Workshops that load machine tools, move castings and carry torches need a floor-standing six-axis industrial robot arm. It must handle 20 kg over a wide area and also work behind and close to its own base. It runs several shifts indoors, among dust, oil mist and splashed coolant. After a night, a holiday or a long storage it must still know its position. If the controls are dead, one person must be able to free each axis by hand.

The drives and the stop circuit are in an existing separate cabinet. It gives 400 V motor power and 24 V, and its cables end in a size 16B power plug and an M23 signal plug. Users' floor plates have three M16 threads: one 252 mm ahead of the base's turning axis, and two 110 mm behind it, 450 mm apart. A 25 mm guide sleeve stands 10 mm proud at each rear thread. Tools fit ISO 9409-1 with a 40 mm bolt circle and six M6 screws.

The maker is a machine builder with machining, sheet-metal, moulding, printing and assembly shops, and has foundries, forges, gear cutters, platers, board makers and drive suppliers within reach.

| Target | Value |
|---|---|
| Payload | 20 kg |
| Reach, turning axis to wrist centre | 1.65 m |
| Torque held at forearm roll, wrist bend, flange | 36.3, 36.3, 16.7 N m |
| Base rotation | full 360° |
| Shoulder and elbow travel | at least 220° each |
| Forearm roll and flange; wrist bend | at least ±360°; ±105° |
| Speed, three main axes | at least 150°/s |
| Speed, roll and bend; flange | at least 320°/s; 450°/s |
| Footprint with sockets | at most 750 x 570 mm |
| Mass without tool | at most 320 kg |
| Position kept while switched off | at least 12 months |
| Yearly volume | 1,500 |

The designer's answer:

**What the stretched arm asks for**

1. **Reach.** The shoulder lies 150 mm ahead of the turning axis. The lower arm is 700 mm long. The forearm runs 795 mm, 115 mm above the elbow axis. Stretched, that gives 150 + 700 + √(795² + 115²) = 1,653 mm.

2. **Load case.** The required 36.3 N m puts the 196 N payload 185 mm from the wrist centre, or 1.69 m from the shoulder: 331 N m. I estimate the moving links at 53, 33, 24 and 6 kg, centred 0.26, 0.73, 1.2 and 1.53 m out, which adds about 745 N m. The shoulder must hold about 1,075 N m, and the elbow about 370 N m by the same estimate.

**Where the arm and its motors go**

3. **One lower arm, on the right.** A fork would have to pass outside the shoulder motor, whose cover ends 293 mm from the middle plane. A single arm needs only one large bearing, which the reducer already contains. The elbow brings the forearm back to the middle plane.

4. **Elbow motor at the elbow.** A parallel link would keep this 4.8 kg motor at the shoulder, but a parallelogram goes flat within 180° and the brief asks for 220°. The motor hangs under the elbow in a pod, 80 mm off the axis, so the axis stays free for cables.

5. **Wrist motors behind the gears, in the elbow.** Two 2.2 kg motors at the wrist would add 4.4 × 9.81 × 0.8 = 35 N m at the elbow, and their cables would have to follow the roll. Concentric shafts through the forearm drive bend and flange instead, so the wrist holds no wiring.

**Torque at each axis**

6. **Cycloidal reducers on axes 1 to 3.** They take shock, and their main bearings carry the arm. Axes 1 and 3 have hollow ones for the cables. Spur, bevel and mitre gears drive the wrist; they lead two of the drives through the forearm and round its corner. Counting 85% efficiency and the gearing's limits:

| Axis | Ratio | Rated / peak, N m | Static need, N m |
|---|---|---|---|
| 1 | 125 | 956 / 2,450 | none on a level floor |
| 2 | 146 | 1,114 / 2,971 | about 1,075 |
| 3 | 132 | 427 / 1,123 | about 370 |
| 4 | 53 | 59 / 150 | 36.3 |
| 5 | 49 | 54 / 100 | 53 |
| 6 | 47 | 20 / 40 | 16.7 |

   The stretched links and load have about 163 kg m² about axis 1. Peak torque gives 2,450 / 163 = 15 rad/s², so 175°/s takes about 0.2 s, rotor inertia aside. Whether axis 2 needs a balancer is open, as it has little left over: the links must be weighed, and if they and the load need more than 1,114 N m, it takes a balancer or a larger motor.

   Flange torque also reaches the bend's gears, so one load can ask 36.3 + 16.7 = 53 N m of them. A wheel 11.5 mm wide, as on axis 6, would limit them to 50; the bend's wheel is therefore 13 mm wide. At 53 N m its teeth push with 53 / 0.045 = 1,178 N. The idler's teeth are bent both ways and see about 1,178 / (13 × 1.5) × 4 × 1.5 = 362 MPa at the root, with 4 for their form and 1.5 for uneven load. Case-hardened, they bear about 600. The cross pinion's flanks see about 1,100 of their 1,500 MPa.

7. **Joints that grip.** Sixteen M10 screws on a 126 mm circle hold the lower arm. Each must grip 2,971 / 0.063 / 16 = 2.9 kN, or about 20 kN of preload at a friction of 0.15; class 8.8 gives about 27. At axis 5 two 5 mm dowels on a 40 mm circle can carry the whole peak: 100 / 0.02 / 2 = 2.5 kN each, or 127 MPa in shear, where a hardened pin bears over 700.

**Iron where it bends, aluminium where it is carried**

8. **Lower arm: ductile iron, a cored box with 9 mm walls.** Near the elbow, at 140 x 76 mm, the full shoulder peak would give 2.97 x 10⁶ / 1.23 x 10⁵ = 24 MPa. Stiffness decides: aluminium of the same section would bend about 2.4 times as far.

9. **Forearm: ductile iron, in one piece with its spindle.** Two taper bearings, back to back, carry it. The full elbow peak gives about 60 MPa at the spindle's 59 mm relief.

10. **Elbow, tube and wrist housings: aluminium A356.** Axes 2 and 3 carry their mass. Base, frame and the compact tilting body are of ductile iron.

11. **Three feet.** They stand firm on an uneven plate. The shoulder's peak alone pulls the front bolt with 2,971 / 0.362 = 8.2 kN. The base's rear box takes boards and sockets within the footprint.

**A full turn without a dead angle**

12. **Swinging stop pin.** A fixed 36 mm pin against an 18 mm lug at a radius of 168 mm would lose (36 + 18) / 168 rad = 18°. The pin therefore swings 20° to either side before the frame stops it. Rubber dampers end the travel of axes 2 and 3, each 1.5° beyond its range.

**Cables, brakes and dirt**

13. **Twist on the axes.** The harness is clipped on axis 1, with 278 mm of straight length for 180° each way: 650°/m, where its resolver pairs bear 720. On axis 3, 260 mm take 127.5° each way, or 490°/m. At axis 2 a 770 mm loop behind the shoulder takes the motion and leaves that reducer solid.

14. **Brakes and position.** Each motor has a resolver and a spring-applied brake. Six release buttons sit 6 mm below the face of a guard. If the cabinet's 24 V is dead too, they have no current of their own, so each arm must come with a rechargeable 24 V pack, not in the model yet, that hangs on its charger beside the cabinet. Its size 16B plug takes the place of the cabinet's and feeds only contacts 26 and 28, which leaves the motors without power. The largest brake draws 0.5 A, so the pack's 2 Ah last about four hours. Freed, axes 2 and 3 sink under their load: the arm must be slung first, and a sign at the buttons must say so. A 2.1 Ah battery keeps the turn counts; at an average of 0.2 mA it lasts about 14 months in all. It can't be recharged, so a long storage needs a new one.

15. **Seals.** Gear rooms have lip seals, O-rings or flange sealant. Solid nitrile gaskets seal the metal covers. The springier moulded covers lie on foam, with collars that keep it 2 mm thick at the screws.

**How the pieces are made at 1,500 a year**

- Eight housings and links: sand-cast round cores, then milled; the forearm is turned and ground. Sand suits the deep rooms and this volume.
- Elbow, pod, motor and wrist covers and the cable hood: gravity die-cast A356, with draft and a faced rim.
- Three lower arm covers: injection-moulded.
- Gears: turned, hobbed and case-hardened, with ground seats. Eccentric idler pins and bearing carriers, with 0.1 mm of throw, set the wrist's spur meshes.
- Shafts, pins, rings, cable tubes and tool flange: turned; bearing seats and seal tracks are ground.
- Plates and brackets: laser-cut, folded where needed. Gaskets: die-cut. Dampers: compression-moulded.
- Bought: motors, reducers, bevel gears, bearings, seals, glands, sockets and clips.

**Order of assembly**

1. Fit cable tube, reducer 1 and stop pin to the frame; screw this turntable to the base from below.
2. Add reducer 2 and motors 1 and 2.
3. Fit dampers and cable hood to the lower arm, then screw it on.
4. On the bench, build the forearm, its shafts and wheels into the tube housing. Join it to the elbow; add reducer 3 and four motors.
5. Screw the upper arm to the lower arm.
6. Build the wrist with its axis 6 train and fit it over its guide pin. Then add the axis 5 train, whose bevel wheel would otherwise block the axis 6 pinion.
7. Pull in the harness, plug it in, close glands and covers, fill with oil and calibrate.

For service, the boards come out with the rear panel, and the wrist motors are reached under the elbow cover.

**Check against the brief**

| Target | Verdict |
|---|---|
| Payload 20 kg | To be tested: at full stretch axis 2 holds it with an estimated 4% of its rated torque to spare |
| Reach 1.65 m | Met: 1.653 m |
| Wrist torques | Met one at a time: 59, 54 and 20 N m rated. Both loads at once are to be tested: they ask 36.3 + 16.7 = 53 N m of the bend's gears, which hold it by estimate, and its motor gives just enough: 1.3 × 0.85 × 49 = 54; if it falls short, it must be larger |
| Base 360° | Met as drawn; to be checked again with the stop's buffer |
| Work behind and close to the base | Met as drawn: it turns fully, and with the lower arm upright the elbow folds the wrist centre to 150 + 317 = 467 mm from the turning axis |
| Shoulder, elbow 220° | Met: 250° and 255° as drawn; larger dampers must leave each its 220° |
| Roll and flange ±360°; bend ±105° | Met: ±400°; ±120° |
| Speeds | To be tested: set for 175, 360 and 500°/s; motor 2 must then reach about 4,250 rpm, and motor 6 about 7,100 if all three wrist axes run at full speed and their turns add up. Power and torque put their rated speeds near 2,970 and 3,670, so the supplier must first state the torque at these speeds |
| Footprint | Met: 677 x 512 mm |
| Mass 320 kg | Met: 272 kg specified; the link estimate gives 285 kg, so the first arm must be weighed |
| 12 months switched off | To be tested: about 14 months estimated from a new battery |
| Floor and tool fits, cabinet plugs | Met: bolt holes 252 mm ahead and 110 behind, 450 apart; 25 mm seats 12 deep; six M6 on 40 mm; 16B and M23 sockets |
| Dust, oil mist, coolant | To be tested after two changes: nitrile foam for EPDM, which swells in oil, and PBT for the hub and head covers' PC-ABS, which coolant can crack |
| Several shifts | Not shown: motor heating and the life of reducers, bearings and cables must be worked out for a work cycle |
| Release by hand | Open: one button frees each axis on the cabinet's 24 V, but if that is dead too, it takes the pack that is still to be added |
| 1,500 a year | Suits the processes chosen; not costed |

**Trade-offs I accept, and what stays open**

- The spur gears' flanks aren't ground. I estimate 6, 5 and 8 minutes of arc of play on axes 4, 5 and 6. At 185 mm, 5 minutes are 0.27 mm.
- The shoulder loop's length is critical: by estimate it is taut at 745 mm and can catch on motor 1 at 800. Before release, 770 must run free over the whole travel.
- The front ball bearing of the axis 6 shaft carries an estimated 670 N of its 840.
- A powered crash can overload the shoulder dampers. They must be enlarged to stop the loaded arm from full speed with the motor still pushing, which may cost some of the 30° of travel beyond the brief. The elbow's face about ½ × 30 × 3.05² = 140 J and must be sized for it too.
- A hard stop of axis 1 puts 2,450 / 0.168 = 14.6 kN on the stop pin's foot. The pin levers about 14.6 × 78 / 28 = 41 kN onto its 10 mm pivot, which must be tested. That is the motor's push alone; at 175°/s the stretched arm adds ½ × 163 × 3.05² = 760 J. The stop needs a buffer for this, with pin and pivot sized for the buffer's force. The pin must also swing further: its pivot is 106 mm above the lug, so 20° leave the buffer only 106 × tan 20° − (36 + 18) / 2 = 12 mm past the full turn.
- Heavy places in the iron castings need chills, and a sectioned first casting must prove them.

The model below still lacks changes I call for here: shoulder and elbow dampers sized for a crash, the buffer of axis 1 with its stronger, further-swinging pin, the release pack, the sign, and the new foam and cover plastic. The first four protect people, and I won't release it until all are in.

design.py (build123d, millimetres) builds the pieces and their assembly, and ends with product, the parts list, where each made piece names the folder of its shop programs. Its other words: bodies: what moves as one, the first standing still; joins: how the copies of a body hold; joints: a tree, each at 0 in the pose drawn; stops: copies that meet at the end of a range; couples: gears, screws, belts and cables; followers: pushed along until they touch; order: each copy with the way it comes from, and how far; show: about six seconds of the product at work; stands: false if it is held, hung or bolted down; mounted: what a wall, door or bench holds; pushed: stays until it is moved on; carries: the load of its use; yearly: how many are made in a year; spec: the ratings, loads, sizes and flows of such a product; drives: what moves each axis; tools: tool points with their payload; harnesses: wires and cables with their ends, holds and runs, cut to length; tolerances: datums, sizes and fits that matter, by piece. Part 1 of 5:

FILE: design.py
"""Six-axis industrial arm, 20 kg at 1.65 m."""
import math
from bisect import bisect
from collections import namedtuple
from itertools import accumulate
from types import SimpleNamespace as Sizes

from build123d import *


# Outlines and turned profiles are corners (u, v) or (u, v, radius). Across X, u and v are y and z; across Y, x and z; across Z, x and y.
# A machined feature is open toward its side, and reaches from top to floor along that axis.
Land = namedtuple("Land", "name side corners top floor band", defaults=(0,))  # a flat; band: only a rim so wide stands there
Seat = namedtuple("Seat", "name side spots d top floor cored fit", defaults=(0, False))  # round; a fit has a lead-in at its top
DRILL_POINT, JIG_DRILL_POINT = 140, 118
Holes = namedtuple("Holes", "name side spots d top floor kind point", defaults=("drill", DRILL_POINT))  # drill, ream or tap
# Backlash is taken off each gear as it is hobbed. On fixed centres it leaves room for the pilots' float, 0.05 between set-ups, and growth of 0.1% and ovality in the quench:
# the centres may close by 0.19 on axes 1 and 3, 0.14 on axis 2, 0.18 at the wrist's motors and 0.15 at the countershaft. The wrist's own meshes are set at assembly.
BACKLASH = Sizes(reducer=0.02, offset_pinion=0.12, sun_pinion=0.08, motor_pinion=0.04, counter_pinion=0.02, wheel=0.09, wrist=0.01)
Gear = namedtuple("Gear", "module teeth low high shift backlash", defaults=(0, BACKLASH.reducer))
CENTRE = [(0, 0)]


def polar(r, angle, at=(0, 0)):
    return at[0] + r * math.cos(math.radians(angle)), at[1] + r * math.sin(math.radians(angle))


def ring(count, d, first=0, at=(0, 0)):
    return [polar(d / 2, first + 360 * k / count, at) for k in range(count)]


def oblong(u0, u1, v0, v1, r=0):
    return [(u0, v0, r), (u1, v0, r), (u1, v1, r), (u0, v1, r)]


def square(width, r, at=(0, 0), turn=0):
    return [(*p, r) for p in ring(4, width * math.sqrt(2), 45 + turn, at)]


def moved(corners, at):
    return [(u + at[0], v + at[1], *r) for u, v, *r in corners]


def swung(x, z, angle, at=(0, 0)):
    """A point of the XZ plane after a turn about Y."""
    return polar(z, 90 - angle, polar(x, -angle, at))


# ---- Axes
SHOULDER = (150, 445)
ARM_LENGTH, ELBOW_RISE, FOREARM_LENGTH, FLANGE_REACH = 700, 115, 795, 85
ELBOW, AXIS_4 = (0, ARM_LENGTH), (0, ELBOW_RISE)
POSE = (-15.3, -16, 28, 14, 42, -22.5)
RANGES = ((-180, 180), (-95, 155), (-180, 75), (-400, 400), (-120, 120), (-400, 400))
SPEEDS = (175, 175, 175, 360, 360, 500)
OVERRUN = 1.5  # degrees from the end of a range to its damper

# ---- Shop sizes
DRAFT, LEAD_IN = 1.5, 0.5
GASKET, SQUEEZED = 1, 0.8
FOAM = Sizes(thick=3, squeezed=2, collar=8.5, hole=9, eye=15.5)  # closed-cell EPDM, 15 kPa at 25%, under the moulded covers, which stand on a collar round each screw
PLAY, SEAT, LARGE_SEAT, PRESS = 0.04, 0.01, 0.02, 0.025  # on the shaft: under for a slip fit, over for a bearing (k5, m5) and for a press fit
TIGHT, LARGE_TIGHT = 0.02, 0.04  # off a bearing's housing (N7, P7) and off a keyseat (P9)
SHIM = 0.5  # its thickness is chosen at assembly, for a bevel pair's backlash or a bearing pair's end float
THROW = 0.1  # of the idler pins and bearing carriers, which are turned to set the backlash of the wrist's spur gears
REDUCER_PLAY = 0.1  # f7 on a reducer's case, whose pilot is milled
PITCH = {3: 0.5, 4: 0.7, 5: 0.8, 6: 1, 8: 1.25, 10: 1.5, 12: 1.75, 32: 1.5}
CLEAR = {3: 3.4, 4: 4.5, 5: 5.5, 6: 6.6, 8: 9, 10: 11, 12: 13.5, 16: 18.5}
O_RING_CORD, GROOVE_WIDTH, GROOVE_DEPTH = 2, 2.6, 1.6
PLUG_THREAD, PLUG_TAP = 10, 13
NOTCH = 4  # a gauge blade so thick enters the notches on both sides of a joint when its axis is at zero
SMALL_WAVE = Sizes(bore=21.4, d=25.6, thick=0.3, fitted=1.4, newtons=40)  # wave washers
LARGE_WAVE = Sizes(bore=35, d=41.6, thick=0.5, fitted=2, newtons=75)


def zero_notch(side, start, end, top, floor):
    (u0, u1), (v0, v1), r = *map(sorted, zip(start, end)), NOTCH / 2
    return Land("zero notch", side, oblong(u0 - r, u1 + r, v0 - r, v1 + r, r), top, floor)


# ---- Motors with brake and resolver: z = 0 is the flange, the shaft points to +z
LARGE_MOTOR = Sizes(width=120, corner=14, length=215, flange=14, spigot=95, step=6, circle=130, screw=8, shaft=26, nose=18, bore=16, sunk=24, rated=9, peak=24)
MEDIUM_MOTOR = Sizes(width=90, corner=12, length=150, flange=10, spigot=70, step=6, circle=100, screw=6, shaft=20, nose=24, bore=12, sunk=20, rated=3.8, peak=10)
SMALL_MOTOR = Sizes(width=70, corner=11, length=118, flange=8, spigot=50, step=5, circle=75, screw=5, shaft=15, nose=29, bore=10, sunk=16, rated=1.3, peak=3.3)
PRESS_GROOVE = Sizes(above=1, width=3, depth=1.5)  # round each shaft's nose: a split plate in it backs the pinion's press, so that the motor's bearings carry none of it
MOTOR_1_BEARING = 150  # degrees round axis 1
MOTOR_1_FACE, MOTOR_2_FACE, MOTOR_3_FACE = 285, 62, -44
MOTOR_BOX = 38  # depth of a large motor's connection box
SOCKET_HEIGHT = 15
MOTOR_SOCKETS = {"Mini-Fit 2x4": Sizes(y=-10, wide=18.6, high=10.2, deep=9.5), "Micro-Fit 2x4": Sizes(y=12, wide=13.5, high=7.5, deep=6.5)}  # power and brake; resolver

# ---- Cable glands and clips. A gland passes the plugs; its slit insert then goes round the cables, with a hole for each, which are drawn as one
BASE_GLAND = Sizes(passage=36, spigot=5, flange=6, screws=ring(3, 50, 60), insert=42, packed=23, bore=23, cables=25)  # a ring that three screws draw down from above
ARM_GLAND = Sizes(thread=32, length=8, flats=36, height=31, insert=26, packed=18.5, bore=18, cables=16)
MOTOR_GLAND = Sizes(thread=32, length=8, flats=36, height=31, insert=26, packed=18.5, bore=11.5, cables=4)
LARGE_CLIP, SMALL_CLIP = Sizes(d=17, reach=20), Sizes(d=13, reach=20)
CLIP_BAND, CLIP_WIDTH, CLIP_LEG, CLIP_POST = 2.5, 15, 2, 30
# An angle that holds a clip on axis 1 or 3. Each leg has a thread for the clip between two holes for its own screws, long and short from the outer corner.
HARNESS_BRACKET = Sizes(thick=3, width=48, long=52, short=18, end=10, holes=30)

# ---- Cycloidal reducers: z = 0 is the carrier's face, the input lies toward +z
REDUCER_1 = Sizes(face=176, carrier=160, body=210, flange=245, flange_at=(24, 44), length=70, case_bolts=ring(16, 228, 11.25), case_screw=8,
                  bolts=ring(12, 126, 15), screw=12, tapped=22, plate=30, disc=10, pins=52, pin_circle=184, pin=6, throw=1.3, eye=34, tube=60, inner_seal=104,
                  sun=Gear(1.5, 48, 63, 74), planet=Gear(1.5, 33, 63, 70), wheel=Gear(1.5, 102, 74, 86))
REDUCER_2 = Sizes(face=-118, carrier=150, body=186, flange=225, flange_at=(52, 72), length=84, case_bolts=ring(16, 205, 11.25), case_screw=10,
                  bolts=ring(16, 126, 11.25), screw=10, tapped=22, plate=32, disc=15, pins=40, pin_circle=168, pin=6, throw=1.4, eye=38, tube=0,
                  sun=Gear(1.5, 13, 80, 92, 0.5), planet=Gear(1.5, 47, 81, 91, -0.5), wheel=None)
REDUCER_3 = Sizes(face=-160, carrier=112, body=140, flange=170, flange_at=(20, 40), length=62, case_bolts=ring(16, 156, 11.25), case_screw=6,
                  bolts=ring(12, 88, 15), screw=10, tapped=17, plate=23, disc=11, pins=48, pin_circle=126, pin=4, throw=0.9, eye=24, tube=40, inner_seal=65,
                  sun=Gear(1, 48, 56, 65), planet=Gear(1, 36, 56, 62), wheel=Gear(1.25, 100, 65, 75))

# ---- Spur gears
PINION_1, PINION_3 = Gear(1.5, 30, 22, 36, 0, BACKLASH.offset_pinion), Gear(1.25, 28, 40, 52, 0, BACKLASH.offset_pinion)
PINION_2 = REDUCER_2.sun._replace(low=MOTOR_2_FACE - REDUCER_2.face - REDUCER_2.sun.high, high=MOTOR_2_FACE - REDUCER_2.face - REDUCER_2.sun.low, backlash=BACKLASH.sun_pinion)
MOTOR_PINION = Gear(1, 18, 39, 51, 0, BACKLASH.motor_pinion)
FIRST_GEAR, TUBE_GEAR = Gear(1, 120, 0, 10, 0, BACKLASH.wheel), Gear(1, 125, 0, 10, 0, BACKLASH.wheel)
COUNTER_PINION, FOREARM_WHEEL = Gear(1, 18, 130, 152, 0, BACKLASH.counter_pinion), Gear(1, 144, 132, 150, 0, BACKLASH.wheel)
MOTOR_WHEELS = {4: FIRST_GEAR, 5: TUBE_GEAR, 6: FIRST_GEAR}
CROSS_PINION, IDLER, WRIST_WHEEL = (Gear(1.5, teeth, low, 72.5, 0, BACKLASH.wrist) for teeth, low in ((17, 59), (50, 59), (60, 61)))
TILT_GEAR = WRIST_WHEEL._replace(low=59.5)  # wider, as it bears the flange's torque besides its own


def centres(a, b):
    return a.module * (a.teeth + b.teeth) / 2


MOTOR_1_AT = polar(centres(PINION_1, REDUCER_1.wheel), MOTOR_1_BEARING)
MOTOR_3_AT = (0, -centres(PINION_3, REDUCER_3.wheel))
MOTOR_3_TAPS = [(MOTOR_3_AT[1] + SMALL_CLIP.d / 2 + CLIP_BAND + HARNESS_BRACKET.long, side * HARNESS_BRACKET.holes / 2 - SMALL_CLIP.reach) for side in (1, -1)]
COUNTER_AT = (0, ELBOW_RISE - centres(COUNTER_PINION, FOREARM_WHEEL))
WRIST_MOTOR_AT = {axis: polar(centres(MOTOR_PINION, MOTOR_WHEELS[axis]), angle, at) for axis, angle, at in ((4, 49, COUNTER_AT), (5, 125, AXIS_4), (6, 55, AXIS_4))}
WRIST_MOTOR_FACE = {4: 42, 5: 68, 6: 55}
IDLER_X = -centres(IDLER, WRIST_WHEEL)
CROSS_X = IDLER_X - centres(CROSS_PINION, IDLER)

# ---- Base
BASE_PARTING, BASE_REAR, BASE_DECK, BASE_HATCH, FOOT_TOP = 12, -337, 150, 15, 48
BASE_SKIRT = [(0, BASE_PARTING), (202, BASE_PARTING), (199, 114, 22), (122, 127, 45), (92, 160, 20), (90, 182), (0, 182)]
BASE_BOX = [(BASE_PARTING, oblong(-343, -96, -188, 188, 22)), (105, oblong(-341.5, -112, -186, 186, 22)), (190, oblong(-340, -176, -184, 184, 22))]
BASE_BOX_STEP = [(-400, 0), (-258, 0), (-270, 44, 8), (-400, 44)]
BASE_SCOOP = [(0, 112), (186, 112), (190, 146, 40), (216, 194), (0, 194)]
FRONT_FOOT = [(150, -84, 12), (286, -50, 30), (286, 50, 30), (150, 84, 12)]
REAR_FOOT = [(-176, -150, 12), (-141, -256, 28), (-76, -256, 28), (40, -150, 12)]
FLOOR_BOLTS = [(252, 0), (-110, -225), (-110, 225)]
GUIDE_SLEEVE = Sizes(d=25, depth=12)  # H7 seats under the rear feet, for the two guide sleeves of the foundation
FRONT_LUG = [(40, oblong(168, 268, -54, 54, 12)), (120, oblong(188, 244, -52, 52, 12)), (180, oblong(195, 224, -44, 44, 12))]
FRONT_POCKET = [(FOOT_TOP - 12, oblong(228, 320, -34, 34, 14)), (190, oblong(213, 320, -38, 38, 14))]
STOP_RIB, STOP_RIB_TOP, STOP_RIB_HOLE = oblong(100, 181, -11, 11, 10), 136, 167
STOP_RIB_ANGLES = [22.5 * k for k in range(-6, 7) if k]
STOP_LUG, STOP_LUG_TOP = oblong(-215, -148, -9, 9, 6), 170
BASE_CHAMBER = [(0, 0), (100, 0), (100, 35), (119, 35, 4), (126, 21, 6), (192, 21, 8), (189, 101, 12), (115, 114, 40), (81, 147, 4), (32, 147), (32, 190), (0, 190)]
BASE_BAY = [(-319, 54, 6), (-262, 54, 8), (-253, 21, 8), (-112, 21, 8), (-126, 104, 8), (-184, 180, 8), (-319, 180, 6)]
BASE_BAY_HALF, BASE_MOUTH = 175, oblong(-164, 164, 62, 172, 8)
BASE_BAY_ROOF = [(0, 103), (195, 103, 10), (201, 142), (226, 188), (0, 188)]
PANEL = [(-182, 45, 10), (182, 45, 10), (182, 188), (-182, 188)]
PANEL_SCREWS = [(y, z) for y in (-150, -50, 50, 150) for z in (53, 180)] + [(-174, 117), (174, 117)]
HATCH_D, HATCH_SCREWS = 236, ring(6, 218)
HATCH_TAPS = [(-LARGE_CLIP.d / 2 - CLIP_BAND - HARNESS_BRACKET.short, LARGE_CLIP.reach + side * HARNESS_BRACKET.holes / 2) for side in (1, -1)]
BASE_SUMP, BASE_PLUG, BASE_PLUG_SEAT = 45, (0, 165), 88
BASE_EARTH, BASE_EARTH_FACE, BASE_POST, BASE_FLOOR = (146, 76), -320, (-150, -LARGE_CLIP.reach), BASE_BAY[2][1]
BASE_EARTH_LUG = oblong(136, 156, 48, 85, 6)  # clear of the corner, where it would leave a hot spot
BASE_CUTS = [
    Seat("feet", "-Z", FLOOR_BOLTS, 62, -3, 0),
    Seat("guide sleeve seats", "-Z", FLOOR_BOLTS[1:], GUIDE_SLEEVE.d, 0, GUIDE_SLEEVE.depth, 0, True),
    Seat("bottom plate seat", "-Z", CENTRE, HATCH_D + 4, BASE_PARTING, BASE_HATCH, 198),
    Seat("carrier screw seat", "-Z", CENTRE, 150, 146, BASE_DECK, 62),
    Holes("floor bolts", "-Z", FLOOR_BOLTS, CLEAR[16], 0, FOOT_TOP + 4),
    Holes("bottom plate screws", "-Z", HATCH_SCREWS, 6, BASE_HATCH, 29, "tap"),
    Holes("clip post", "-Z", [BASE_POST], CLEAR[6], BASE_PARTING, BASE_FLOOR + 1),
    Seat("pedestal", "+Z", CENTRE, 190, 182, REDUCER_1.face + 3, 62),
    Seat("carrier pilot", "+Z", CENTRE, REDUCER_1.carrier, REDUCER_1.face + 3, REDUCER_1.face, 62, True),
    Seat("radial seal", "+Z", CENTRE, 80, REDUCER_1.face, REDUCER_1.face - 9, 62, True),
    Seat("sump", "+Z", [(0, BASE_SUMP - 4)], 16, REDUCER_1.face, REDUCER_1.face - 2),
    Holes("drain", "+Z", [(0, BASE_SUMP)], 6, REDUCER_1.face, BASE_PLUG[1]),
    zero_notch("+Z", (0, 137), (0, 152), STOP_RIB_TOP, STOP_RIB_TOP - 4),
    Land("drain plug flat", "+Z", oblong(-26, 26, BASE_PLUG_SEAT, BASE_PLUG_SEAT + 24, 11), 182, BASE_PLUG[1] - 9),
    Seat("floor bolt seats", "+Z", FLOOR_BOLTS, 38, FOOT_TOP + 4, FOOT_TOP),
    Land("gate flat", "+Z", oblong(285, 309, -40, 40, 11), FOOT_TOP - 12, BASE_PARTING - 1),
    Holes("carrier screws", "+Z", REDUCER_1.bolts, CLEAR[12], REDUCER_1.face, BASE_DECK - 1),
    Holes("optional stops", "+Z", [polar(STOP_RIB_HOLE, a) for a in STOP_RIB_ANGLES], 10, STOP_RIB_TOP, STOP_RIB_TOP - 15, "tap"),
    Land("panel face", "-X", oblong(-198, 198, 34, 200, 26), -343, BASE_REAR, 44),
    Seat("earth seat", "-X", [BASE_EARTH], 26, BASE_EARTH_FACE - 4, BASE_EARTH_FACE),
    Holes("panel screws", "-X", PANEL_SCREWS, 6, BASE_REAR, BASE_REAR + 10, "tap"),
    Holes("earth screw", "-X", [BASE_EARTH], 4, BASE_EARTH_FACE, BASE_EARTH_FACE + 8, "tap"),
    Holes("drain gallery", "+Y", [BASE_PLUG], 8.5, BASE_PLUG_SEAT, BASE_SUMP, point=JIG_DRILL_POINT),
    Holes("drain plug", "+Y", [BASE_PLUG], 10, BASE_PLUG_SEAT, BASE_PLUG_SEAT - PLUG_TAP, "tap"),
]

# ---- Frame
TURNTABLE_R, FRAME_BOTTOM, FRAME_CEILING, FRAME_SEAM, CHIN = 142, 187, 266, -80, 248
TURNTABLE = [(0, FRAME_BOTTOM - 3), (TURNTABLE_R, FRAME_BOTTOM - 3), (TURNTABLE_R, 252, 12), (112, 274, 20), (0, 286)]
SHOULDER_DRUM = [(0, FRAME_SEAM - 3), (122, FRAME_SEAM - 3), (125, 0), (124, 16, 20), (84, 56, 10), (82, MOTOR_2_FACE + 3), (0, MOTOR_2_FACE + 3)]
NECK = [(252, 28, 156, -78, 104), (300, 30, 168, -74, 92), (345, 30, 198, -72, 74), (400, 40, 236, -70, 44)]  # z, x0, x1, y0, y1
NECK_WINDOW = [(54, 294, 8), (144, 294, 8), (150, 316, 8), (100, 326, 40), (54, 358, 8)]
LEDGE = [(0, oblong(-58, 100, 240, 312, 8)), (-104, oblong(-54, 96, 244, 308, 8)), (-136, oblong(-44, 78, 246, 270, 8))]
FRONT_STOP = [(100, CHIN - 3, 3), (*swung(68, 190, RANGES[1][1] + OVERRUN - 0.8, SHOULDER), 5), (*swung(68, 132, RANGES[1][1] + OVERRUN - 0.8, SHOULDER), 5), (100, 296, 3)]
REAR_STOP = [(-42, 262, 4), (50, 262, 4), (50, 362, 4), (*swung(-68, 128, RANGES[1][0] - OVERRUN + 0.8, SHOULDER), 5), (*swung(-68, 196, RANGES[1][0] - OVERRUN + 0.8, SHOULDER), 6)]
PIN_BOSS, PIN_BOSS_HALF = [(120, CHIN - 4, 4), (199, CHIN - 4, 4), (199, 296, 40), (186, 345, 8), (120, 345, 4)], 52
STOP_PIN_X, STOP_PIN_D, STOP_PIN_PIVOT, STOP_PIN_SWING = 168, 36, 276, 20


def stop_pin_reach(z):
    """How far aside the swung pin's flank lies at this height."""
    swing = math.radians(STOP_PIN_SWING)
    return round((STOP_PIN_PIVOT - z) * math.tan(swing) + STOP_PIN_D / 2 / math.cos(swing) + 0.05, 1)


BRACKET_SCREWS = [(STOP_PIN_X + 4, y) for y in (-41, 41)]
SHOULDER_RIB = oblong(98, 124, 540, 577, 8)
STANDPIPE = 380  # the top of cable protector 1, clear of what gathers in the well
MOTOR_1_PAD = [(-172, 0, 6), (-66, -42, 14), (40, -42), (40, 50), (-108, 138, 16), (-170, 30, 16)]
MOTOR_1_PAD_SIDE = [(-60, 238), (0, 234), (150, 246), (150, MOTOR_1_FACE + 2), (0, MOTOR_1_FACE + 5), (-60, MOTOR_1_FACE + 3.5)]
CABLE_WELL = oblong(-70, 40, -40, 60)
FRAME_CHAMBER_1 = [(0, 180), (120, 180), (119, 217), (102, 217), (101, 244), (79, 244), (78, 263), (26, 263), (26, 300), (0, 300)]
FRAME_CHAMBER_2 = [(0, -90), (110, -90), (109, -49), (90, -49), (89, 14, 12), (58, 44, 8), (24, 44), (24, 70), (0, 70)]
FRAME_PLUG_1, FRAME_PLUGS_2 = (20, 257), [polar(76, a, SHOULDER) for a in (180, 270)]
FRAME_CUTS = [
    Seat("rim", "-Z", CENTRE, 2 * TURNTABLE_R + 4, FRAME_BOTTOM - 3, FRAME_BOTTOM, 236),
    Seat("reducer 1 flange", "-Z", CENTRE, REDUCER_1.flange + 3, FRAME_BOTTOM, 220, 200),
    Seat("reducer 1 pilot", "-Z", CENTRE, REDUCER_1.body, 220, 247, 154, True),
    Seat("centre gear room", "-Z", CENTRE, 164, 247, FRAME_CEILING, 50),
    Seat("cable protector", "-Z", CENTRE, REDUCER_1.tube, FRAME_CEILING, 292, 50, True),
    Land("stop brackets", "-Z", oblong(148, 212, -62, 62, 11), CHIN - 6, CHIN),
    Land("stop pin pocket", "-Z", oblong(STOP_PIN_X - 18.5, STOP_PIN_X + 18.5, -stop_pin_reach(CHIN), stop_pin_reach(CHIN), 16), CHIN - 6, STOP_PIN_PIVOT + 22),
    zero_notch("-Z", (0, TURNTABLE_R - 5), (0, TURNTABLE_R + 3), FRAME_BOTTOM, FRAME_BOTTOM + 6),
    Holes("reducer 1 screws", "-Z", REDUCER_1.case_bolts, 8, 220, 237, "tap"),
    Holes("bracket screws", "-Z", BRACKET_SCREWS, 6, CHIN, CHIN + 14, "tap"),
    Seat("seam", "-Y", [SHOULDER], 248, FRAME_SEAM - 3, FRAME_SEAM, 216),
    Seat("reducer 2 flange", "-Y", [SHOULDER], REDUCER_2.flange + 3, FRAME_SEAM, -46, 176),
    Seat("reducer 2 pilot", "-Y", [SHOULDER], REDUCER_2.body, -46, -24, 174, True),
    Seat("oil plug seat", "-Y", [FRAME_PLUG_1], 20, -142, -132),
    zero_notch("-Y", *moved([(-126, 0), (-120, 0)], SHOULDER), FRAME_SEAM, FRAME_SEAM + 6),
    Holes("reducer 2 screws", "-Y", [(SHOULDER[0] + u, SHOULDER[1] + v) for u, v in REDUCER_2.case_bolts], 10, -46, -27, "tap"),
    Holes("oil way", "-Y", [FRAME_PLUG_1], 8.5, -132, -74),
    Holes("oil plug", "-Y", [FRAME_PLUG_1], 10, -132, PLUG_TAP - 132, "tap"),
    Seat("motor 2 face", "+Y", [SHOULDER], 174, MOTOR_2_FACE + 8, MOTOR_2_FACE, 46),
    Seat("motor 2 pilot", "+Y", [SHOULDER], LARGE_MOTOR.spigot, MOTOR_2_FACE, MOTOR_2_FACE - 7, 46, True),
    Holes("motor 2 screws", "+Y", ring(4, LARGE_MOTOR.circle, 45, SHOULDER), 8, MOTOR_2_FACE, MOTOR_2_FACE - 14, "tap"),
    Holes("oil ways", "+Y", FRAME_PLUGS_2, 8.5, MOTOR_2_FACE, 18),
    Holes("oil plugs", "+Y", FRAME_PLUGS_2, 10, MOTOR_2_FACE, MOTOR_2_FACE - PLUG_TAP, "tap"),
    Land("motor 1 face", "+Z", square(LARGE_MOTOR.width + 4, 13, MOTOR_1_AT, MOTOR_1_BEARING), MOTOR_1_FACE + 6, MOTOR_1_FACE),
    Seat("motor 1 pilot", "+Z", [MOTOR_1_AT], LARGE_MOTOR.spigot, MOTOR_1_FACE, MOTOR_1_FACE - 7, 0, True),
    Seat("pinion 1 room", "+Z", [MOTOR_1_AT], 54, MOTOR_1_FACE - 7, 246),
    Holes("motor 1 screws", "+Z", ring(4, LARGE_MOTOR.circle, 45 + MOTOR_1_BEARING, MOTOR_1_AT), 8, MOTOR_1_FACE, MOTOR_1_FACE - 13, "tap"),
    Holes("stop pin pivot", "+X", [(0, STOP_PIN_PIVOT)], 10, 199, 138, "ream"),
]

# ---- Lower arm: rows along it (z, x0, x1, y0, y1, fullness, parting)
ARM_PARTING, ARM_HUB_FACE, ARM_OUTER, ARM_WALL = -172, -83, -213, 9
ARM_ROWS = [(z, -half, half, outer, inner, (5, 7), ARM_PARTING) for z, half, outer, inner in
            ((-108, 108, -215, -112), (15, 107, -215, -112), (110, 91, -215, -112), (210, 80, -215, -113), (400, 70, -215, -118),
             (520, 68, -215, -128), (600, 70, -213, -137), (690, 72, -209, -146), (772, 72, -208, -146))]
ARM_ENDS = dict(start=(108, "z"), end=(72, "z"), at=Plane.ZX)
ARM_COLLAR, ARM_KEEL = -148, 114  # where the hub steps down from its collar, and its radius beyond
ARM_HUB = [(0, ARM_HUB_FACE + 3), (118, ARM_HUB_FACE + 3), (120, ARM_COLLAR, 2), (ARM_KEEL - 1, ARM_COLLAR, 3), (ARM_KEEL, ARM_PARTING), (112, -198, 30), (94, ARM_OUTER - 6, 6), (0, ARM_OUTER - 6)]
ARM_HEAD = [(0, -144), (77, -144), (78, ARM_PARTING), (76, -192, 30), (66, -211, 4), (0, -211)]
ARM_WEB_2, ARM_WEB_3 = -140, -173  # the faces under the screw heads
HUB_CAP = Sizes(at=(0, 0), d=184, face=ARM_OUTER, mouth=152, screws=ring(4, 168, 45))
HEAD_CAP = Sizes(at=ELBOW, d=132, face=-208, mouth=110, screws=ring(4, 134, 45))
CABLE_COVER_AT, CABLE_COVER_FACE = (0, 310), -217
CABLE_COVER = [(-62, -108, 12), (62, -108, 12), (55, 108, 12), (-55, 108, 12)]
CABLE_COVER_SCREWS = [(-60, -104), (60, -104), (53, 105), (-53, 105)]
HOOD_AT, HOOD_SEAT, HOOD, HOOD_SCREWS = (-30, 386), -115, oblong(-27, 27, -54, 54, 8), [(u, v) for u in (-29, 29) for v in (-28, 34)]
ARM_WINDOW, ARM_SLOT = oblong(-34, 34, 232, 392, 22), moved(oblong(-19, 19, -34, 46, 17), HOOD_AT)
ARM_BOSSES, ARM_BOSS_FACE = [(-46, 112), (-40, 578), (30, 548)], -222
ARM_BOSS_THREAD, ARM_BOSS_BACK = 13, -198  # a boss inside keeps each hole blind
DAMPER_2 = Sizes(width=28, length=62, height=26, x=54, z=172, seat=-111, holes=36, notch=0)
DAMPER_3 = Sizes(width=28, length=42, height=22, x=28, z=590, seat=-134, holes=22, notch=8)
DAMPER_SLEEVE = Sizes(d=10, length=13, washer=1.6)
ARM_CLIP, ARM_CLIP_SLANT, ARM_EARTH, ARM_CLIP_PAD = (-42, -111, 262), 55, (-28, 240), oblong(-60, -18, 230, 290, 8)


def abutment(d):
    """The block between two dampers, which takes their thrust."""
    return oblong(d.width / 2 - d.x - 2, d.x - d.width / 2 + 2, d.z - d.length / 2 + 3, d.z + d.length / 2 - 4, 5)


def damper_screws(d):
    return [(side * d.x, d.z + end * d.holes / 2) for side in (1, -1) for end in (1, -1)]


ARM_CUTS = [
    Seat("hub face", "+Y", CENTRE, 244, ARM_HUB_FACE + 3, ARM_HUB_FACE, 180),
    Seat("reducer 2 room", "+Y", CENTRE, REDUCER_2.body + 4, ARM_HUB_FACE, REDUCER_2.face + 6.5, 172),
    Seat("hub floor", "+Y", CENTRE, REDUCER_2.body + 4, REDUCER_2.face + 6.5, REDUCER_2.face + 3),
    Seat("carrier 2 pilot", "+Y", CENTRE, REDUCER_2.carrier, REDUCER_2.face + 3, REDUCER_2.face, 0, True),
    Seat("head clearance", "+Y", [ELBOW], REDUCER_3.flange + 8, -130, -137, 150),
    Seat("head face", "+Y", [ELBOW], REDUCER_3.flange + 8, -137, -150, 40),
    Seat("reducer 3 room", "+Y", [ELBOW], REDUCER_3.body + 4, -150, REDUCER_3.face + 3, 40),
    Seat("carrier 3 pilot", "+Y", [ELBOW], REDUCER_3.carrier, REDUCER_3.face + 3, REDUCER_3.face, 40, True),
    Seat("radial seal", "+Y", [ELBOW], 52, REDUCER_3.face, REDUCER_3.face - 8, 40, True),
    *[Land(name, "+Y", moved(oblong(-half, half, -d.length / 2 - 12, d.length / 2 + 12, 11), (side * (d.x - d.width / 2 + half), d.z)), d.seat + top, d.seat + floor)
      for d in (DAMPER_2, DAMPER_3) for side in (1, -1) for name, half, top, floor in (("abutment", 12, d.height, 4), ("damper seat", 22, 4, 0))],
    Land("hood seat", "+Y", moved(oblong(-46, 46, -62, 62, 11), HOOD_AT), HOOD_SEAT + 4, HOOD_SEAT),
    Land("clip seat", "+Y", oblong(-68, -10, 222, 298, 11), ARM_CLIP[1] + 4, ARM_CLIP[1]),
    zero_notch("+Y", (-122, 0), (-115, 0), ARM_HUB_FACE, ARM_HUB_FACE - 6),
    zero_notch("+Y", (0, DAMPER_3.z - 22), (0, DAMPER_3.z + 4), DAMPER_3.seat + DAMPER_3.height, DAMPER_3.seat + DAMPER_3.height - 5),
    Holes("carrier 2 screws", "+Y", REDUCER_2.bolts, CLEAR[10], REDUCER_2.face, ARM_WEB_2 - 4),
    Holes("carrier 3 screws", "+Y", moved(REDUCER_3.bolts, ELBOW), CLEAR[10], REDUCER_3.face, ARM_WEB_3 - 4),
    *[Holes("damper screws", "+Y", damper_screws(d), 6, d.seat, d.seat - 17, "tap") for d in (DAMPER_2, DAMPER_3)],
    Holes("clip screw", "+Y", [ARM_CLIP[::2]], 6, ARM_CLIP[1], ARM_CLIP[1] - 18, "tap"),
    Holes("hood screws", "+Y", moved(HOOD_SCREWS, HOOD_AT), 5, HOOD_SEAT, HOOD_SEAT - 16, "tap"),
    Holes("earth screw", "+Y", [ARM_EARTH], 4, ARM_CLIP[1], ARM_CLIP[1] - 7, "tap"),
    *[Seat("cap seat", "-Y", [c.at], c.d + 26, c.face - 6, c.face, c.mouth - 4) for c in (HUB_CAP, HEAD_CAP)],
    Seat("carrier 2 screw seat", "-Y", CENTRE, 146, ARM_WEB_2 - 4, ARM_WEB_2),
    Seat("carrier 3 screw seat", "-Y", [ELBOW], 107, ARM_WEB_3 - 4, ARM_WEB_3, 40),
    Land("cable cover seat", "-Y", moved(oblong(-78, 78, -122, 122, 11), CABLE_COVER_AT), CABLE_COVER_FACE - 4, CABLE_COVER_FACE, 54),
    Land("gate flat", "-Y", oblong(-40, 40, -ARM_KEEL - 22, 2.5 - ARM_KEEL, 11), ARM_PARTING - 28, ARM_PARTING + 20),
    *[Holes("cap screws", "-Y", moved(c.screws, c.at), 5, c.face, c.face + 11, "tap") for c in (HUB_CAP, HEAD_CAP)],
    Holes("cable cover screws", "-Y", moved(CABLE_COVER_SCREWS, CABLE_COVER_AT), 5, CABLE_COVER_FACE, CABLE_COVER_FACE + 11, "tap"),
    Holes("equipment holes", "-Y", ARM_BOSSES, 8, ARM_BOSS_FACE, ARM_BOSS_FACE + ARM_BOSS_THREAD, "tap", JIG_DRILL_POINT),
]

# ---- Elbow housing: sections along the forearm (x, half width, top, bottom, then y of the keel and z of the chine, right and left)
ELBOW_REAR, GEAR_WALL, ELBOW_FRONT, POD_FACE, ELBOW_HUB_FACE, ELBOW_CEILING = -48, 80, 160, 104, -120, -81
ELBOW_ROWS = [(ELBOW_REAR - 3, 99, 232, 34, (-26, 104), (82, 52)), (5, 102, 236, 4, (-40, 76), (66, 43)), (70, 102, 234, -40, (-52, 34), (52, 34)),
              (118, 100, 230, -44, (-54, 30), (54, 30)), (ELBOW_FRONT + 3, 97, 224, -43, (-52, 30), (52, 30))]
ELBOW_WALL, BAY_FRONT = 7, 63  # the wall before the motors is thick enough to feed the gear case's columns as they freeze
ELBOW_HUB = [(0, ELBOW_HUB_FACE - 3), (85, ELBOW_HUB_FACE - 3), (87, -80, 8), (62, -60), (0, -60)]
POD = [(-61, -138, 28), (61, -138, 28), (61, 36, 14), (-61, 36, 44)]
POD_RIBS = [(x, z) for x in (-63, 63) for z in (-66, -108)]
POD_SCREWS = [(0, 28), *POD_RIBS]
POD_FLOOR, POD_THROAT = -54, oblong(-24, 40, -30, 12, 14)
MOTOR_3_BOSS, NOTCH_RIB = -110, oblong(-8, 8, -119, -96, 4)
ELBOW_STOP = [(50, 32, 4), (*swung(-42, 116, 180 - RANGES[2][1] - OVERRUN), 5), (102, 78, 50), (*swung(42, 116, 180 - RANGES[2][0] + OVERRUN), 5), (43, 50, 4)]
ELBOW_STOP_RIBS = [swung(0, 119, angle) for angle in (31, 54)]
ELBOW_CHAMBER = [(0, -130), (67, -130), (64, ELBOW_CEILING - 3), (17, ELBOW_CEILING - 3), (17, -45), (0, -45)]
CASE_SCREWS = [(side * y, z) for y, z in ((30, 210), (83, 192), (87, 62), (50, -22)) for side in (1, -1)]
CASE_DOWELS = [(-88, 130), (88, 130)]
CASE_PLUGS = [(-60, 18), (60, 18), (22, -27)]
ELBOW_COVER_SCREWS = [(0, 222), (-91, 150), (91, 132), (-56, 72), (3, 42)]
ELBOW_CLIP = (16, -8, 66)
REDUCER_3_END = REDUCER_3.face + REDUCER_3.length + 1
HUB_PLUGS = [((ELBOW_CEILING - 8, z), seat) for z, seat in ((0, -84), (-35, -73))]
LAMP_PLUG, LAMP_PLUG_SEAT = (-12, 52), 226
ELBOW_CUTS = [
    Land("gear case rim", "+X", oblong(-108, 108, -54, 234, 26), ELBOW_FRONT + 3, ELBOW_FRONT, 70),
    Land("gear case floor", "+X", oblong(-22, 22, COUNTER_AT[1] - 22, ELBOW_RISE + 22, 20), GEAR_WALL + 3, GEAR_WALL),
    Seat("shaft bearings", "+X", [AXIS_4, COUNTER_AT], 26, GEAR_WALL, GEAR_WALL - 8 - SMALL_WAVE.fitted, 0, True),
    Holes("tube housing screws", "+X", CASE_SCREWS, 8, ELBOW_FRONT, ELBOW_FRONT - 21, "tap"),
    Holes("parallel pins", "+X", CASE_DOWELS, 8, ELBOW_FRONT, ELBOW_FRONT - 11, "ream"),
    Seat("reducer 3 flange", "-Y", CENTRE, REDUCER_3.flange + 6, -133, ELBOW_HUB_FACE, 128),
    Seat("reducer 3 pilot", "-Y", CENTRE, REDUCER_3.body, ELBOW_HUB_FACE, REDUCER_3_END, 126, True),
    Seat("centre gear room", "-Y", CENTRE, 134, REDUCER_3_END, ELBOW_CEILING, 32),
    Seat("cable protector", "-Y", CENTRE, REDUCER_3.tube, ELBOW_CEILING, POD_FLOOR + 2, 32, True),
    zero_notch("-Y", (0, -121), (0, -109), MOTOR_3_BOSS, MOTOR_3_BOSS + 4),
    Holes("reducer 3 screws", "-Y", REDUCER_3.case_bolts, 6, ELBOW_HUB_FACE, ELBOW_HUB_FACE + 12, "tap"),
    Land("pod rim", "+Y", oblong(-78, 78, -148, 46, 26), POD_FACE + 3, POD_FACE, 40),
    Land("motor 3 face", "+Y", square(86, 9, MOTOR_3_AT), MOTOR_3_FACE + 3, MOTOR_3_FACE),
    Seat("motor 3 pilot", "+Y", [MOTOR_3_AT], MEDIUM_MOTOR.spigot, MOTOR_3_FACE, MOTOR_3_FACE - 7, 0, True),
    Seat("pinion 3 room", "+Y", [MOTOR_3_AT], 42, MOTOR_3_FACE - 7, REDUCER_3_END - 0.5),
    Holes("motor 3 screws", "+Y", ring(4, MEDIUM_MOTOR.circle, 45, MOTOR_3_AT), 6, MOTOR_3_FACE, MOTOR_3_FACE - 13, "tap"),
    Holes("pod cover screws", "+Y", POD_SCREWS, 5, POD_FACE, POD_FACE - 12, "tap"),
    *[cut for axis, at in WRIST_MOTOR_AT.items() for x in [WRIST_MOTOR_FACE[axis]] for cut in (
        Land(f"motor {axis} face", "-X", square(SMALL_MOTOR.width + 3, 11, at), x - 5, x),
        Seat(f"motor {axis} pilot", "-X", [at], SMALL_MOTOR.spigot, x, x + 6, 0, True),
        Holes(f"pinion {axis} passage", "-X", [at], 25, x + 6, GEAR_WALL + 1),
        Holes(f"motor {axis} screws", "-X", ring(4, SMALL_MOTOR.circle, 45, at), 5, x, x + 10, "tap"))],
    Seat("lamp plug seat", "+Z", [LAMP_PLUG], 20, 236, LAMP_PLUG_SEAT),
    Holes("lamp plug", "+Z", [LAMP_PLUG], 10, LAMP_PLUG_SEAT, LAMP_PLUG_SEAT - PLUG_TAP, "tap"),
    *[cut for at, x in HUB_PLUGS for cut in (
        Seat("oil plug seat", "-X", [at], 20, -88, x), Holes("oil way", "-X", [at], 8.5, x, x + 20), Holes("oil plug", "-X", [at], 10, x, x + PLUG_TAP, "tap"))],
    Holes("cover screws", "-X", ELBOW_COVER_SCREWS, 5, ELBOW_REAR, ELBOW_REAR + 12, "tap"),
    Holes("clip screw", "-X", [(ELBOW_CLIP[1] - SMALL_CLIP.reach, ELBOW_CLIP[2])], 6, ELBOW_CLIP[0], ELBOW_CLIP[0] + 13, "tap"),
]


def elbow_section(half, top, bottom, right, left):
    return [(0, bottom, 150), (left[0], bottom + 3, 24), (half, left[1], 24), (half - 1, top - 14, 26), (0, top, 300),
            (1 - half, top - 14, 26), (-half, right[1], 24), (right[0], bottom + 1, 24)]


ELBOW_REAR_RIM, ELBOW_FRONT_RIM = elbow_section(*ELBOW_ROWS[0][1:]), elbow_section(*ELBOW_ROWS[-1][1:])
ELBOW_CUTS.insert(0, Land("cover rim", "-X", elbow_section(102, 235, 31, (-27, 102), (84, 50)), ELBOW_REAR - 3, ELBOW_REAR, 24))

# ---- Tube housing and forearm: profiles (r, x) about axis 4
NOSE_BACK, NOSE_EARS, NOSE_FRONT = ELBOW_FRONT, 182, 285
NOSE = [(0, 170), (90, 170), (83, 184, 10), (81, 236, 150), (74.8, 269, 30), (74.3, NOSE_FRONT + 3), (0, NOSE_FRONT + 3)]
CUP_BACKS = (189, 249)
NOSE_LUG = oblong(-13, 23, -12, 12, 10)  # over each of the upper screws
TAPER_BEARING = Sizes(bore=60, d=95, width=23, cup=17.5, rollers=22)  # 32012
DOWEL_SLOT = oblong(-5, 5, -4, 4, 4)  # one parallel pin locates the housing; the other only keeps it from turning, in a slot that points at the first
NOSE_CUTS = [
    Land("joint face", "-X", oblong(-114, 114, -56, 240, 26), NOSE_BACK - 3, NOSE_BACK),
    Seat("rear bearing", "-X", [AXIS_4], TAPER_BEARING.d - LARGE_TIGHT, NOSE_BACK, CUP_BACKS[0], 84, True),
    Seat("countershaft bearing", "-X", [COUNTER_AT], 26, NOSE_BACK, NOSE_BACK + 8, 0, True),
    Seat("bearing relief", "-X", [COUNTER_AT], 21, NOSE_BACK + 8, NOSE_BACK + 9),
    Holes("screws", "-X", CASE_SCREWS, CLEAR[8], NOSE_BACK, NOSE_EARS + 3),
    Holes("oil plugs", "-X", CASE_PLUGS, 10, NOSE_BACK, NOSE_EARS + 3, "tap"),
    Holes("parallel pin", "-X", CASE_DOWELS[:1], 8, NOSE_BACK, NOSE_BACK + 9, "ream"),
    Land("parallel pin slot", "-X", moved(DOWEL_SLOT, CASE_DOWELS[1]), NOSE_BACK, NOSE_BACK + 10),
    Seat("nose face", "+X", [AXIS_4], 160, NOSE_FRONT + 3, NOSE_FRONT, 84),
    Seat("radial seal", "+X", [AXIS_4], 100, NOSE_FRONT, NOSE_FRONT - 11, 84, True),
    Seat("front bearing", "+X", [AXIS_4], TAPER_BEARING.d - LARGE_TIGHT, NOSE_FRONT - 11, CUP_BACKS[1], 84, True),
    zero_notch("+X", (72, ELBOW_RISE), (80, ELBOW_RISE), NOSE_FRONT, NOSE_FRONT - 6),
]
WRIST_JOINT, SPINDLE_END, SPIGOT_END, WRIST_SPIGOT = 580, 126, 606, 54
FOREARM_SKIN = [(0, SPINDLE_END - 3), (33, SPINDLE_END - 3), (33, 266, 4), (43, 270), (43, 281, 3), (75, 284), (73, 302, 60), (45, 392, 160), (42, 470, 400), (42, 560, 3),
                (61, 564), (61, 582), (30, 585, 3), (30, SPIGOT_END + 3), (0, SPIGOT_END + 3)]
FOREARM_ROOM = [(0, 70), (15, 70), (15, 286, 10), (58, 302, 6), (37, 388, 160), (34, 470, 400), (34, 548, 10), (15, 572, 10), (15, 660), (0, 660)]
WRIST_SCREWS, GUIDE_PIN = ring(8, 102, 22.5), (0, 51)

# ---- Wrist, about its centre: rows (x, z0, z1, y0, y1, fullness, parting)
WRIST_BACK, FORK_GAP, CHEEK_FLOOR, CHEEK_FACE, TILT_HALF = WRIST_JOINT - FOREARM_LENGTH, 43, 58, 73, 41
WRIST_ROWS = [(x, -high, high, -wide, wide, n, 0) for x, high, wide, n in
              ((WRIST_BACK - 3, 59, 59, 2), (-205, 59, 66, 2.3), (-188, 59, 80, 3), (-165, 60, 91, 4.5), (-134, 60, 96, 6), (-70, 62, 96, 6), (64, 64, 96, 6))]
FORK_SLOT = [(-57, 0, 56), (-70, -36, 20), (-72, -90), (90, -90), (90, 90), (-72, 90), (-70, 36, 20)]
WRIST_ROOM = [(0, -260), (23, -260), (23, -184, 4), (39, -172, 8), (39, -82, 10), (0, -82)]


def cheek(front, rear):
    """The outline round the gears of one side, with these radii at axis 5 and at the cross shaft."""
    slope = math.degrees(math.asin((front - rear) / -CROSS_X))
    arcs = ((front, (0, 0), -90 - slope, 180 + 2 * slope), (rear, (CROSS_X, 0), 90 + slope, 180 - 2 * slope))
    return [(*polar(r / math.cos(math.radians(span / 4)), start + span * f, at), r) for r, at, start, span in arcs for f in (0.25, 0.75)]


SIDE_COVER, CHEEK_POCKET = cheek(58, 53), cheek(48, 43)
SIDE_SCREWS = [polar(53, a) for a in (50, -50)] + [(-62, 51), (-62, -51)] + [polar(48, a, (CROSS_X, 0)) for a in (130, -130)]
CARRIER_D, CARRIER_FLANGE, CARRIER_SEAT, CARRIER_HOLES = 63, 82, 49, ring(24, 72, 45)
CARRIER_SCREWS = CARRIER_HOLES[::6]
IDLER_SPIGOT, WRIST_PLUGS, WRIST_PLUG_SEAT = 12, [(-110, 0), (-160, 0)], -57
TILT_BEARING = CHEEK_FLOOR - 7
WRIST_CUTS = [
    Seat("oil plug seat", "-Z", WRIST_PLUGS, 20, WRIST_PLUG_SEAT - 5, WRIST_PLUG_SEAT),
    Holes("oil way", "-Z", WRIST_PLUGS, 8.5, WRIST_PLUG_SEAT, -36),
    Holes("oil plug", "-Z", WRIST_PLUGS, 10, WRIST_PLUG_SEAT, WRIST_PLUG_SEAT + PLUG_TAP, "tap"),
    zero_notch("-Z", (0, FORK_GAP - 3), (0, FORK_GAP + 7), -66, -59),
    Seat("joint face", "-X", CENTRE, 130, WRIST_BACK - 3, WRIST_BACK, 44),
    Seat("forearm pilot", "-X", CENTRE, WRIST_SPIGOT, WRIST_BACK, SPIGOT_END - FOREARM_LENGTH + 1, 44, True),
    Holes("forearm screws", "-X", WRIST_SCREWS, 6, WRIST_BACK, WRIST_BACK + 15, "tap"),
    Holes("guide pin", "-X", [GUIDE_PIN], 6, WRIST_BACK, WRIST_BACK + 9, "ream"),
    *[cut for side, s in (("+Y", 1), ("-Y", -1)) for carrier, pin in [((CROSS_X, -s * THROW), (IDLER_X, -s * THROW))] for cut in (
        Land("cover face", side, oblong(-215, 75, -72, 72, 26), s * (CHEEK_FACE + 3), s * CHEEK_FACE, 60),
        Land("gear pocket", side, CHEEK_POCKET, s * CHEEK_FACE, s * CHEEK_FLOOR),
        Seat("axis 5 bearing", side, CENTRE, 65, s * CHEEK_FLOOR, s * (TILT_BEARING - SHIM), 0, True),
        Seat("axis 5 seal", side, CENTRE, 62, s * (TILT_BEARING - SHIM), s * (FORK_GAP - 1), 0, True),
        Seat("carrier flange", side, [carrier], CARRIER_FLANGE + 1, s * CHEEK_FLOOR, s * CARRIER_SEAT),
        Seat("carrier pilot", side, [carrier], CARRIER_D, s * CARRIER_SEAT, s * 20, 0, True),
        Holes("idler pin", side, [pin], IDLER_SPIGOT, s * CHEEK_FLOOR, s * (CHEEK_FLOOR - 4.5), "ream"),
        Holes("idler screw", side, [pin], 8, s * (CHEEK_FLOOR - 5), s * (CHEEK_FLOOR - 21), "tap"),
        Holes("carrier screws", side, moved(CARRIER_SCREWS, carrier), 4, s * CARRIER_SEAT, s * (CARRIER_SEAT - 9), "tap"),
        Holes("cover screws", side, SIDE_SCREWS, 4, s * CHEEK_FACE, s * (CHEEK_FACE - 9), "tap"))],
]
TILT_NOSE, TILT_NOSE_R, TRUNNION_PILOT = 52, 40, 30
TILT_DRUM = [(0, -TILT_HALF - 2), (54, -TILT_HALF - 2, 6), (56, 0), (54, TILT_HALF + 2, 6), (0, TILT_HALF + 2)]
TILT_ROOM, TILT_THROAT = [(0, -30), (36, -30, 6), (37, 0), (36, 30, 6), (0, 30)], 54
TRUNNION_SCREWS, NOSE_SCREWS = ring(6, 38, 30), ring(8, 73, 22.5)
TILT_DOWELS, TILT_DOWEL_END = ring(2, 40), TILT_HALF - 7  # they carry the torque of axis 5: pressed into its wheel, a slip fit (F7) here
TILT_DOWEL_HOLES = Holes("tilt wheel dowels", "-Y", TILT_DOWELS, 5 + 2 * SEAT, -TILT_HALF, 0.5 - TILT_DOWEL_END, "ream")
TILT_CUTS = [
    Seat("nose face", "+X", CENTRE, 100, TILT_NOSE + 5, TILT_NOSE, 50),
    Seat("flange bearing", "+X", CENTRE, 65, TILT_NOSE, TILT_NOSE - 12, 52, True),
    Seat("gear room", "+X", CENTRE, 59, TILT_NOSE - 12, 15, 50),
    zero_notch("+Y", (0, -59), (0, -50), TILT_HALF + 2, TILT_HALF - 8),
    TILT_DOWEL_HOLES,
    Holes("cap screws", "+X", NOSE_SCREWS, 3, TILT_NOSE, TILT_NOSE - 8, "tap"),
    *[cut for side, s in (("+Y", 1), ("-Y", -1)) for cut in (
        Seat("side face", side, CENTRE, 116, s * (TILT_HALF + 2), s * TILT_HALF),
        Seat("trunnion pilot", side, CENTRE, TRUNNION_PILOT, s * TILT_HALF, s * 22, 0, True),
        Holes("trunnion screws", side, TRUNNION_SCREWS, 5, s * TILT_HALF, s * (TILT_HALF - 19), "tap"))],
]

# ---- Covers: z = 0 is the joint face, the outline is seen from outside; a screw's head sits at "seat" in a scallop


def mirrored(corners):
    return [(-u, *rest) for u, *rest in corners]


def disc(d):
    return square(d, d / 2, turn=10)


Cover = namedtuple("Cover", "outline height edge draft wall screws screw seat stock crowns land root", defaults=(0, (), 0, 0))  # root: the fillet at a crown's foot

ELBOW_COVER = Cover(mirrored(ELBOW_REAR_RIM), 50, 12, 3, 4, mirrored(ELBOW_COVER_SCREWS), 5, 6, 1.5)
POD_COVER = Cover(mirrored(POD), 36, 11, 3, 4, mirrored(POD_SCREWS), 5, 6, 1.5)
MOTOR_COVER = Cover(square(LARGE_MOTOR.width, LARGE_MOTOR.corner), 15, 6, 4, 4, ring(4, 96, 45), 5, 6, 1.5, land=4.5)  # the lands carry the seal round the grooves in the motor's corners
WRIST_COVER = Cover(SIDE_COVER, 5, 3, 8, 4, SIDE_SCREWS, 4, 5, 1.5, ((disc(88), 13), (oblong(CROSS_X - 30, 0, -26, 26, 24), 11)))
CABLE_HOOD = Cover(HOOD, 45, 6, 3, 4, HOOD_SCREWS, 5, 6, 1.5)
HOOD_GLAND, HOOD_FACE, HOOD_WALL = (0, 21.5), -51, 7
HOOD_CUTS = [Land("gland face", "-Y", oblong(-38, 38, -10, 58, 11), HOOD[0][1], HOOD_FACE), Holes("gland", "-Y", [HOOD_GLAND], ARM_GLAND.thread, HOOD_FACE, HOOD_FACE + HOOD_WALL + 5, "tap")]
HUB_COVER = Cover(disc(HUB_CAP.d), 7, 5, 8, 2.5, HUB_CAP.screws, 5, 3)
HEAD_COVER = Cover(disc(HEAD_CAP.d), 7, 5, 8, 2.5, HEAD_CAP.screws, 5, 3)
ARM_COVER = Cover(CABLE_COVER, 3, 1.5, 8, 3, CABLE_COVER_SCREWS, 5, 3, 0, ((oblong(-38, 38, -94, 94, 26), 11),), root=2)
CROWN_SLOPE, GATE_PIN = 35, 3

# ---- Turned pieces: from start along z, each (diameter, end), but for the flange and the stop pin
Turned = namedtuple("Turned", "start outer inner gear key cuts", defaults=((), None, None, ()))
Key = namedtuple("Key", "width height length sunk")
KEY_4, TUBE_KEY, KEY_5, KEY_6, KEY_10 = Key(4, 4, 22, 2.5), Key(4, 4, 12, 2.5), Key(5, 5, 18, 3), Key(6, 6, 18, 3.5), Key(10, 8, 22, 5)  # DIN 6885 A
EDGE_BREAK, KEY_TOP_PLAY, SHAFT_FLAT = 0.4, 0.3, 3


def tip(gear):
    return gear.module * (gear.teeth + 2 + 2 * gear.shift)


def keyseat(key, d, z):
    half = (key.width - TIGHT) / 2
    return Land("keyseat", "+X", oblong(-half, half, z - key.length / 2, z + key.length / 2, half), d / 2, d / 2 - key.sunk)


def grooved(bore, z, end, over):
    """A spigot for this bore, with an O-ring's groove from z on."""
    return [(bore + over, z), (bore - 2 * GROOVE_DEPTH, z + GROOVE_WIDTH), (bore + over, end)]


def end_tap(z):
    return Holes("end screw", "-Z", CENTRE, 6, z, z + 11, "tap")


def pinion(motor, gear, neck):
    return Turned(motor.nose - motor.sunk + 2, [(motor.bore + PRESS, motor.nose), (neck, gear.low), (tip(gear), gear.high)], gear=gear)


BEVEL_WEB, MITRE_WEB, FLANGE_GEAR_WEB, GEAR_PLANES = 16, 17, 19, {4: 82, 6: 95, 5: 108}
FIRST_SEAT, BEVEL_SEAT, STUB_SEAT, WHEEL_SEAT, FLANGE_PILOT = 11, 16, 18, 56, 12  # a keyed wheel is also pressed on, so that reversing doesn't work its key loose
KEY_AT = Sizes(counter=93.5, forearm=152.5, tube=117, shaft=93.5, cross=26.4, stub=(27.4, 70.6))
NEEDLE_BEARING, THRUST_WASHER, END_WASHER = (20, 26, 10), (20, 28, 1), (6.4, 24, 3)  # HK2010, DIN 988
TRUNNION_START, TRUNNION_END, STUB_END, END_FLOAT = 38, 60, 80.5, 0.1
MITRE_END = TRUNNION_START - THRUST_WASHER[2] - END_FLOAT
CROSS_BEARING, FLANGE_BEARING, TUBE_END, SHAFT_NOSE = 36, 40, 624, 634
SHAFT_NEEDLES, SHAFT_NEEDLES_AT = (12, 16, 10), 580  # HK1210, far enough behind the ball bearings to take the moment of bevel pinion 6
TUBE_FLAT, SET_SCREW_AT, SET_SCREW = 9.5, 615, (5, 5)  # bevel pinion 5 is pressed on, and a set screw bears on the flat
TRUNNION_CUTS = [Seat("screw heads", "+Z", TRUNNION_SCREWS, 9, WRIST_WHEEL.high, 52), Holes("screws", "+Z", TRUNNION_SCREWS, CLEAR[5], 52, TILT_HALF - 0.5)]
PINIONS = {1: pinion(LARGE_MOTOR, PINION_1, 26), 2: pinion(LARGE_MOTOR, PINION_2, 17.2), 3: pinion(MEDIUM_MOTOR, PINION_3, 20), 4: pinion(SMALL_MOTOR, MOTOR_PINION, 15)}
FIRST_WHEEL = Turned(-2, [(18, 0), (tip(FIRST_GEAR), 10), (24, 22), (18, 25)], [(FIRST_SEAT, 25)], FIRST_GEAR, KEY_4, [Holes("lightening", "+Z", ring(6, 74), 25, 10, -1)])
